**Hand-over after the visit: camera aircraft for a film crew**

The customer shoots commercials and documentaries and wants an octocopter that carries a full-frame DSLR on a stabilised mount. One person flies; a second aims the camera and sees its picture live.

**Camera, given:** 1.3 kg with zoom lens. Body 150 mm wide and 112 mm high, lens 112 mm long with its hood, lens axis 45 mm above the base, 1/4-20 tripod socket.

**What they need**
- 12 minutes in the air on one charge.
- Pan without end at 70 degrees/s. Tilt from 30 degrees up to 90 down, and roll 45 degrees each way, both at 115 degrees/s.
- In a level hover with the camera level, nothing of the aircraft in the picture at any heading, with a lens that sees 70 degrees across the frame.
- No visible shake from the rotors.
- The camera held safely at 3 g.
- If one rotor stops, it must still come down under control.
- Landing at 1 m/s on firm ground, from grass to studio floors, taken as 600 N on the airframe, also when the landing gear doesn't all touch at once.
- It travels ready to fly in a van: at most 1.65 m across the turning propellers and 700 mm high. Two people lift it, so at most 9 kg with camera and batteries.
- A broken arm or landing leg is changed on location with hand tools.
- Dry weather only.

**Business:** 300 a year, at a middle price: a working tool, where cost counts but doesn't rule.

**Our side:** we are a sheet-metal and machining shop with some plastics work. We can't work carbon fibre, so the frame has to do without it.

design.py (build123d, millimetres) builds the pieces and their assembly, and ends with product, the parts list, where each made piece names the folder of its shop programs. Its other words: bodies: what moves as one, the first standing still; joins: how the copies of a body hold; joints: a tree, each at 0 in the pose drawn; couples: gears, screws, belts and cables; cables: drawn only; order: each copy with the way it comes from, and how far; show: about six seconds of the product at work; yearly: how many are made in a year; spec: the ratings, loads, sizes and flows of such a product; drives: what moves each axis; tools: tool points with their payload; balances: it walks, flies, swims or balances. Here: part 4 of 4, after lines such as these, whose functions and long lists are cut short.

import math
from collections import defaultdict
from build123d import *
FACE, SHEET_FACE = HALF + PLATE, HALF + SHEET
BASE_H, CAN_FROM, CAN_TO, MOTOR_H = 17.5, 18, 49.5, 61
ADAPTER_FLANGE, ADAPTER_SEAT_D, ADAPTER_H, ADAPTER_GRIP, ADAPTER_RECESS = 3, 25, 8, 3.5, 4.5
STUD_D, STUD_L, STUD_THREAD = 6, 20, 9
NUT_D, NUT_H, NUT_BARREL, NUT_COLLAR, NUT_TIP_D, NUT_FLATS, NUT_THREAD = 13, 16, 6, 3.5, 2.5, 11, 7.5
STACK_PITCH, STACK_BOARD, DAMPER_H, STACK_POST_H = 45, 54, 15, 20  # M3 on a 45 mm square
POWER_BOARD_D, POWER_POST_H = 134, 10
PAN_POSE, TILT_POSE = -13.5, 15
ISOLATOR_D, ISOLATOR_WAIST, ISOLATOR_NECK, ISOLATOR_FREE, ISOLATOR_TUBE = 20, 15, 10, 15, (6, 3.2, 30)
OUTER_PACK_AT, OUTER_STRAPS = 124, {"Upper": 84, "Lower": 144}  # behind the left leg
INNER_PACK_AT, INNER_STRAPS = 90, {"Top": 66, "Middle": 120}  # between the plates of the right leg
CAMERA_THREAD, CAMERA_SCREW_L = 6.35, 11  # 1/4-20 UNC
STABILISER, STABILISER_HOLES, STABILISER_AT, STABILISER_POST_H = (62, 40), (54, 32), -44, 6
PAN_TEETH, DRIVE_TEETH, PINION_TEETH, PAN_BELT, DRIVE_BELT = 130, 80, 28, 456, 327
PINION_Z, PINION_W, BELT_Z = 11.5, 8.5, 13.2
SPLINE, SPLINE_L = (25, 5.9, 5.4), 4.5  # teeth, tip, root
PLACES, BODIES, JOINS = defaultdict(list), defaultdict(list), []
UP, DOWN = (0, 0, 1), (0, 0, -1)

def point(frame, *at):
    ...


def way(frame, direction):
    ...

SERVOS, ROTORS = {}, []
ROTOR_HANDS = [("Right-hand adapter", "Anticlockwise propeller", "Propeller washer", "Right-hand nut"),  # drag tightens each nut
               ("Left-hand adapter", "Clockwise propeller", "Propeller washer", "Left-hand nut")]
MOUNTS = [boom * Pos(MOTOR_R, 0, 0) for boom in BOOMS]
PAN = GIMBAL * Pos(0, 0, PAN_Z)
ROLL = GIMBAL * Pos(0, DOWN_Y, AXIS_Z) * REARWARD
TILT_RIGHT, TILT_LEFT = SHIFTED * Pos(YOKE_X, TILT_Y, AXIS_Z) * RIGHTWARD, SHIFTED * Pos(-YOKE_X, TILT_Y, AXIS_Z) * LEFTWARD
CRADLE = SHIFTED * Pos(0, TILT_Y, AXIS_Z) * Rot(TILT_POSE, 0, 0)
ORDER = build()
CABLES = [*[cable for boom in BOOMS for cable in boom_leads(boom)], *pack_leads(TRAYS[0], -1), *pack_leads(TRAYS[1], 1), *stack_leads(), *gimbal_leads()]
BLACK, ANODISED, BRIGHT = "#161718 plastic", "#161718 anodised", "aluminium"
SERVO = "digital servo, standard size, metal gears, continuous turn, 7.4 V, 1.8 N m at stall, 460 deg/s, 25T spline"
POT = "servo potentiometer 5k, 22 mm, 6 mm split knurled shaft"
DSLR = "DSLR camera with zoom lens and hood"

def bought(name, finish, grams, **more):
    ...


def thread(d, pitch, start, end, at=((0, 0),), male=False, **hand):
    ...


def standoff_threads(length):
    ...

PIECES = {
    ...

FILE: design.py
    "Servo output": bought(SERVO, "steel", 3, threads=thread(3, 0.5, PINION_Z + SPLINE_L, PINION_Z + SPLINE_L - 7)),
    "Potentiometer case": bought(POT, "#3c6488 plastic", 11),
    "Potentiometer shaft": bought(POT, "steel", 4),
    "Pan belt": bought("timing belt HTD 456-3M-6", "black rubber", 6, material="rubber"),
    "Drive belt": bought("timing belt HTD 327-3M-6", "black rubber", 4, material="rubber"),
    "Bearing outer ring": {"bought": "BEARING 6801", "grams": 4.3},
    "Bearing inner ring": {"bought": "BEARING 6801", "grams": 1.7},
    "Pan bearing outer ring": {"bought": "BEARING 6805", "grams": 15.6},
    "Pan bearing inner ring": {"bought": "BEARING 6805", "grams": 6.4},
    "Circlip": bought("circlip DIN 471 25x1.2", "blackened steel", 1.9, material="spring steel", flexible=True),
    "Pulley spacer": bought("aluminium spacer 6 x 10 for M3", BRIGHT, 0.55, material="aluminium 6061-T6"),
    "Key": bought("parallel key DIN 6885 A 4x4x8", "steel", 0.9),
    "Isolator": bought(f"rubber bush {ISOLATOR_D} x {ISOLATOR_FREE} with a {ISOLATOR_NECK} mm neck, 6 mm bore, EPDM 40 Shore A", "black rubber", 3.6, material="rubber"),
    "Isolator ring": bought(f"rubber ring {ISOLATOR_D} x {ISOLATOR_FREE}, 6 mm bore, EPDM 40 Shore A", "black rubber", 3.5, material="rubber"),
    "Isolator tube": bought("aluminium spacer 6 x 30 for M3", BRIGHT, 1.6, material="aluminium 6061-T6"),
    "Spring pin": bought("slotted spring pin ISO 8752 3x35", "blackened steel", 1.2, material="spring steel"),
    "Speed controller": bought("brushless speed controller 40 A 14.8 V, I2C, with current sensor and heat sink", ANODISED, 14),
    "Flight controller": bought("flight controller board with gyros, accelerometers, barometer, battery voltage input and buzzer, 5 V 1 W", "#55605c plastic", 23),
    "Navigation board": bought("navigation board with compass, 5 V 0.5 W", "#55605c plastic", 16),
    "Satellite receiver": bought("GPS receiver with patch antenna, 5 V 0.3 W", "#4a5257 plastic", 25),
    "Pilot receiver": bought("2.4 GHz receiver with telemetry and whip aerial, 5 V 0.5 W", BLACK, 30),
    "Operator receiver": bought("2.4 GHz receiver, 5 V 0.2 W", BLACK, 9),
    "Video transmitter": bought("video transmitter with whip aerial, 7.4 V 1.5 W", BLACK, 18),
    "Gyro unit": bought("gyro, accelerometer and compass module, I2C, 5 V 0.05 W", BLACK, 6),
    "Light strip": bought("LED strip in black sleeve, 180 mm, 14.8 V 0.7 W", "#202426 plastic", 5),
    "Flight pack": bought("lithium polymer pack 4S 14.8 V 8 Ah 25C, with protection and thermistor", "#1f6fb5 plastic", 750),
    "Gimbal pack": bought("lithium polymer pack 2S 7.4 V 1.3 Ah 20C, with protection and thermistor", "white plastic", 70),
    "Pack tape": bought("self-adhesive hook-and-loop tape 25 x 60, 2.5 thick when closed", BLACK, 1, material="fabric"),
    "Pack foam": bought("double-sided foam tape 25 x 60 x 2, with a 7 mm hole punched", BLACK, 0.7, material="foam"),
    "Transmitter foam": bought("double-sided foam tape 24 x 26 x 2, with a 7 mm hole punched", BLACK, 0.3, material="foam"),
    "Pack plug": bought("AS150 anti-spark plugs and sockets, one pair a pole, keyed, 150 A", BLACK, 30),
    "Gimbal plug": bought("XT60 plug and socket, keyed, 60 A", "yellow plastic", 7),
    "Motor plug": bought("MR30 three-pole plug and socket, keyed, 30 A", "yellow plastic", 2.5),
    "Video plug": bought("RCA plug and socket for the video lead", "yellow plastic", 6),
    "Tube cap": bought("blind grommet for a 24 mm bore", "black rubber", 1, material="rubber"),
    "Boom grommet": bought("blind grommet for a 24 mm bore, pierced and slit for a 5 mm lead", "black rubber", 1, material="rubber"),
    "Light grommet": bought("open grommet for a 7 mm hole, 5 mm bore", "black rubber", 0.1, material="rubber"),
    "Pack strap": bought("hook-and-loop strap 20 x 250", "#4a1c20 plastic", 4, material="fabric"),
    **{f"{name} leg strap": bought("hook-and-loop strap 20 x 200", "#2a2d2b plastic", 3, material="fabric") for name in INNER_STRAPS | OUTER_STRAPS},
    "Camera body": bought(DSLR, "#141516 plastic", 800, threads=thread(CAMERA_THREAD, 1.27, 0, 7)),
    "Lens": bought(DSLR, "#1b1c1d plastic", 440),
    "Lens glass": bought(DSLR, "#08060c paint", 60),
    "Camera screw": bought("camera thumb screw 1/4-20 UNC x 11", ANODISED, 6, threads=thread(CAMERA_THREAD, 1.27, 0, -CAMERA_SCREW_L, male=True)),
    **{f"Standoff {h}": bought(f"nylon hex standoff M3 x {h}, male-female", BLACK, 0.5, threads=standoff_threads(h)) for h in (STABILISER_POST_H, POWER_POST_H, STACK_POST_H)},
    "Rubber standoff": bought("rubber damping standoff M3, 8 x 15, male-female", "black rubber", 2, threads=standoff_threads(DAMPER_H)),
    **{f"Screw M3x{length}": {"bought": f"ISO4762 M3x{length}", "finish": "blackened steel"} for length in (6, 8, 12, 25)},
    "Screw M3x40": {"bought": "ISO4762 M3x40", "material": "aluminium 7075-T6", "finish": ANODISED},
    "Steel screw M3x40": {"bought": "ISO4762 M3x40", "finish": "blackened steel"},
    **{f"Button screw {size}": {"bought": f"ISO7380 {size}", "finish": "blackened steel"} for size in ("M3x6", "M3x8", "M3x20")},
    **{f"Bright screw {size}": {"bought": f"ISO7380 {size}", "finish": "stainless steel"} for size in ("M3x6", "M3x20")},
    "Locknut M3": {"bought": "ISO10511 M3", "material": "aluminium 7075-T6", "finish": ANODISED},
    "Shaft nut": {"bought": "ISO10511 M10x1", "material": "aluminium 7075-T6", "finish": ANODISED},
    "Pinion screw": bought("flanged button head screw ISO 7380-2 M3x10", "blackened steel", 0.9, threads=thread(3, 0.5, 0, -10, male=True)),
}
for (adapter, *_, nut), left in zip(ROTOR_HANDS, (False, True)):
    PIECES[adapter]["threads"] = thread(STUD_D, 1, ADAPTER_H + STUD_L, ADAPTER_H + STUD_L - STUD_THREAD, male=True, left=left)
    PIECES[nut]["threads"] = thread(STUD_D, 1, 0, NUT_THREAD, left=left)

# Through gearing that passes 90%: a servo holds a third of its stall torque for good, and its belt jumps a tooth at 93%.
AXES = {  # axis: the body that carries it, the body that it moves, a frame on it, teeth, rated and peak N m, degrees a second
    "pan": ("airframe", "pan stage", PAN, PAN_TEETH, 2.5, 7, 91),
    "roll": ("pan stage", "yoke", ROLL, DRIVE_TEETH, 1.5, 4.3, 119),
    "tilt": ("yoke", "cradle", TILT_RIGHT, DRIVE_TEETH, 1.5, 4.3, 130),
}
# With the motors disarmed the stabiliser keeps roll within 20 degrees, where the cradle clears the ground.
RANGES = {"pan": {}, "roll": {"range": [-45, 45]}, "tilt": {"range": [-30 - TILT_POSE, 90 - TILT_POSE]}}


def hinge(name, on, moves, frame):
    return {"name": name, "type": "hinge", "on": on, "moves": moves, "at": point(frame, 0, 0, 0), "axis": way(frame, UP)}


def shot(seconds, turns, **gimbal):
    return {"move": {**{rotor: 360 * turns * (-1) ** k for k, (rotor, _, _) in enumerate(ROTORS)}, **gimbal}, "seconds": seconds, "steady": True}


product = {
    "name": "Filming octocopter with three-axis camera gimbal",
    "yearly": 300,
    "pieces": PIECES,
    "bodies": dict(BODIES),
    "joins": JOINS,
    "joints": [
        *[hinge(rotor, "airframe", rotor, mount * Pos(0, 0, SHEET_FACE + CAN_FROM)) for (rotor, _, _), mount in zip(ROTORS, MOUNTS)],
        *[hinge(axis, on, moves, frame) | RANGES[axis] for axis, (on, moves, frame, *_) in AXES.items()],
        *[hinge(f"{axis} servo", servo["on"], f"{axis} pinion", servo["seat"] * Pos(0, 0, PINION_Z / 2)) for axis, servo in SERVOS.items()],
    ],
    "couples": [{"follows": f"{axis} servo", "drive": axis, "between": [servo["pinion"], servo["pulley"]], "belt": servo["belt"]} for axis, servo in SERVOS.items()],
    "drives": [
        *[{"joint": rotor, "by": [base, bell], "rated": 0.3, "peak": 0.4, "speed": 44400} for rotor, base, bell in ROTORS],  # 20 N of thrust at 7400 rpm
        *[{"joint": axis, "by": SERVOS[axis]["unit"], "rated": rated, "peak": peak, "speed": speed} for axis, (*_, rated, peak, speed) in AXES.items()],
    ],
    "tools": [{"on": "Camera tray-1", "at": point(CRADLE, 0, 0, 0), "payload_kg": 1.3}],
    "balances": True,  # it flies
    "cables": CABLES,
    "order": ORDER,
    "show": [shot(1, 3, pan=45, tilt=-15), shot(1.2, 7, pan=-35, tilt=75), shot(1, 10, tilt=-30, roll=25), shot(1, 13, tilt=0, roll=-25), shot(2.2, 20, pan=-200, roll=0, tilt=20)],
    "spec": {
        "grams": 7900,
        "volts": 14.8, "watts": 970, "run_hours": 0.2,
        "mates": [["Camera screw-1", "1/4-20"]],
        "loads": [  # a rotor's full thrust; the camera at 3 g; the airframe in a landing at 1 m/s
            {"on": "Motor plate-1", "newtons": 20, "way": UP}, {"on": "Camera tray-1", "newtons": 40, "way": DOWN}, {"on": "Lower hub plate-1", "newtons": 600, "way": DOWN},
        ],
    },
}
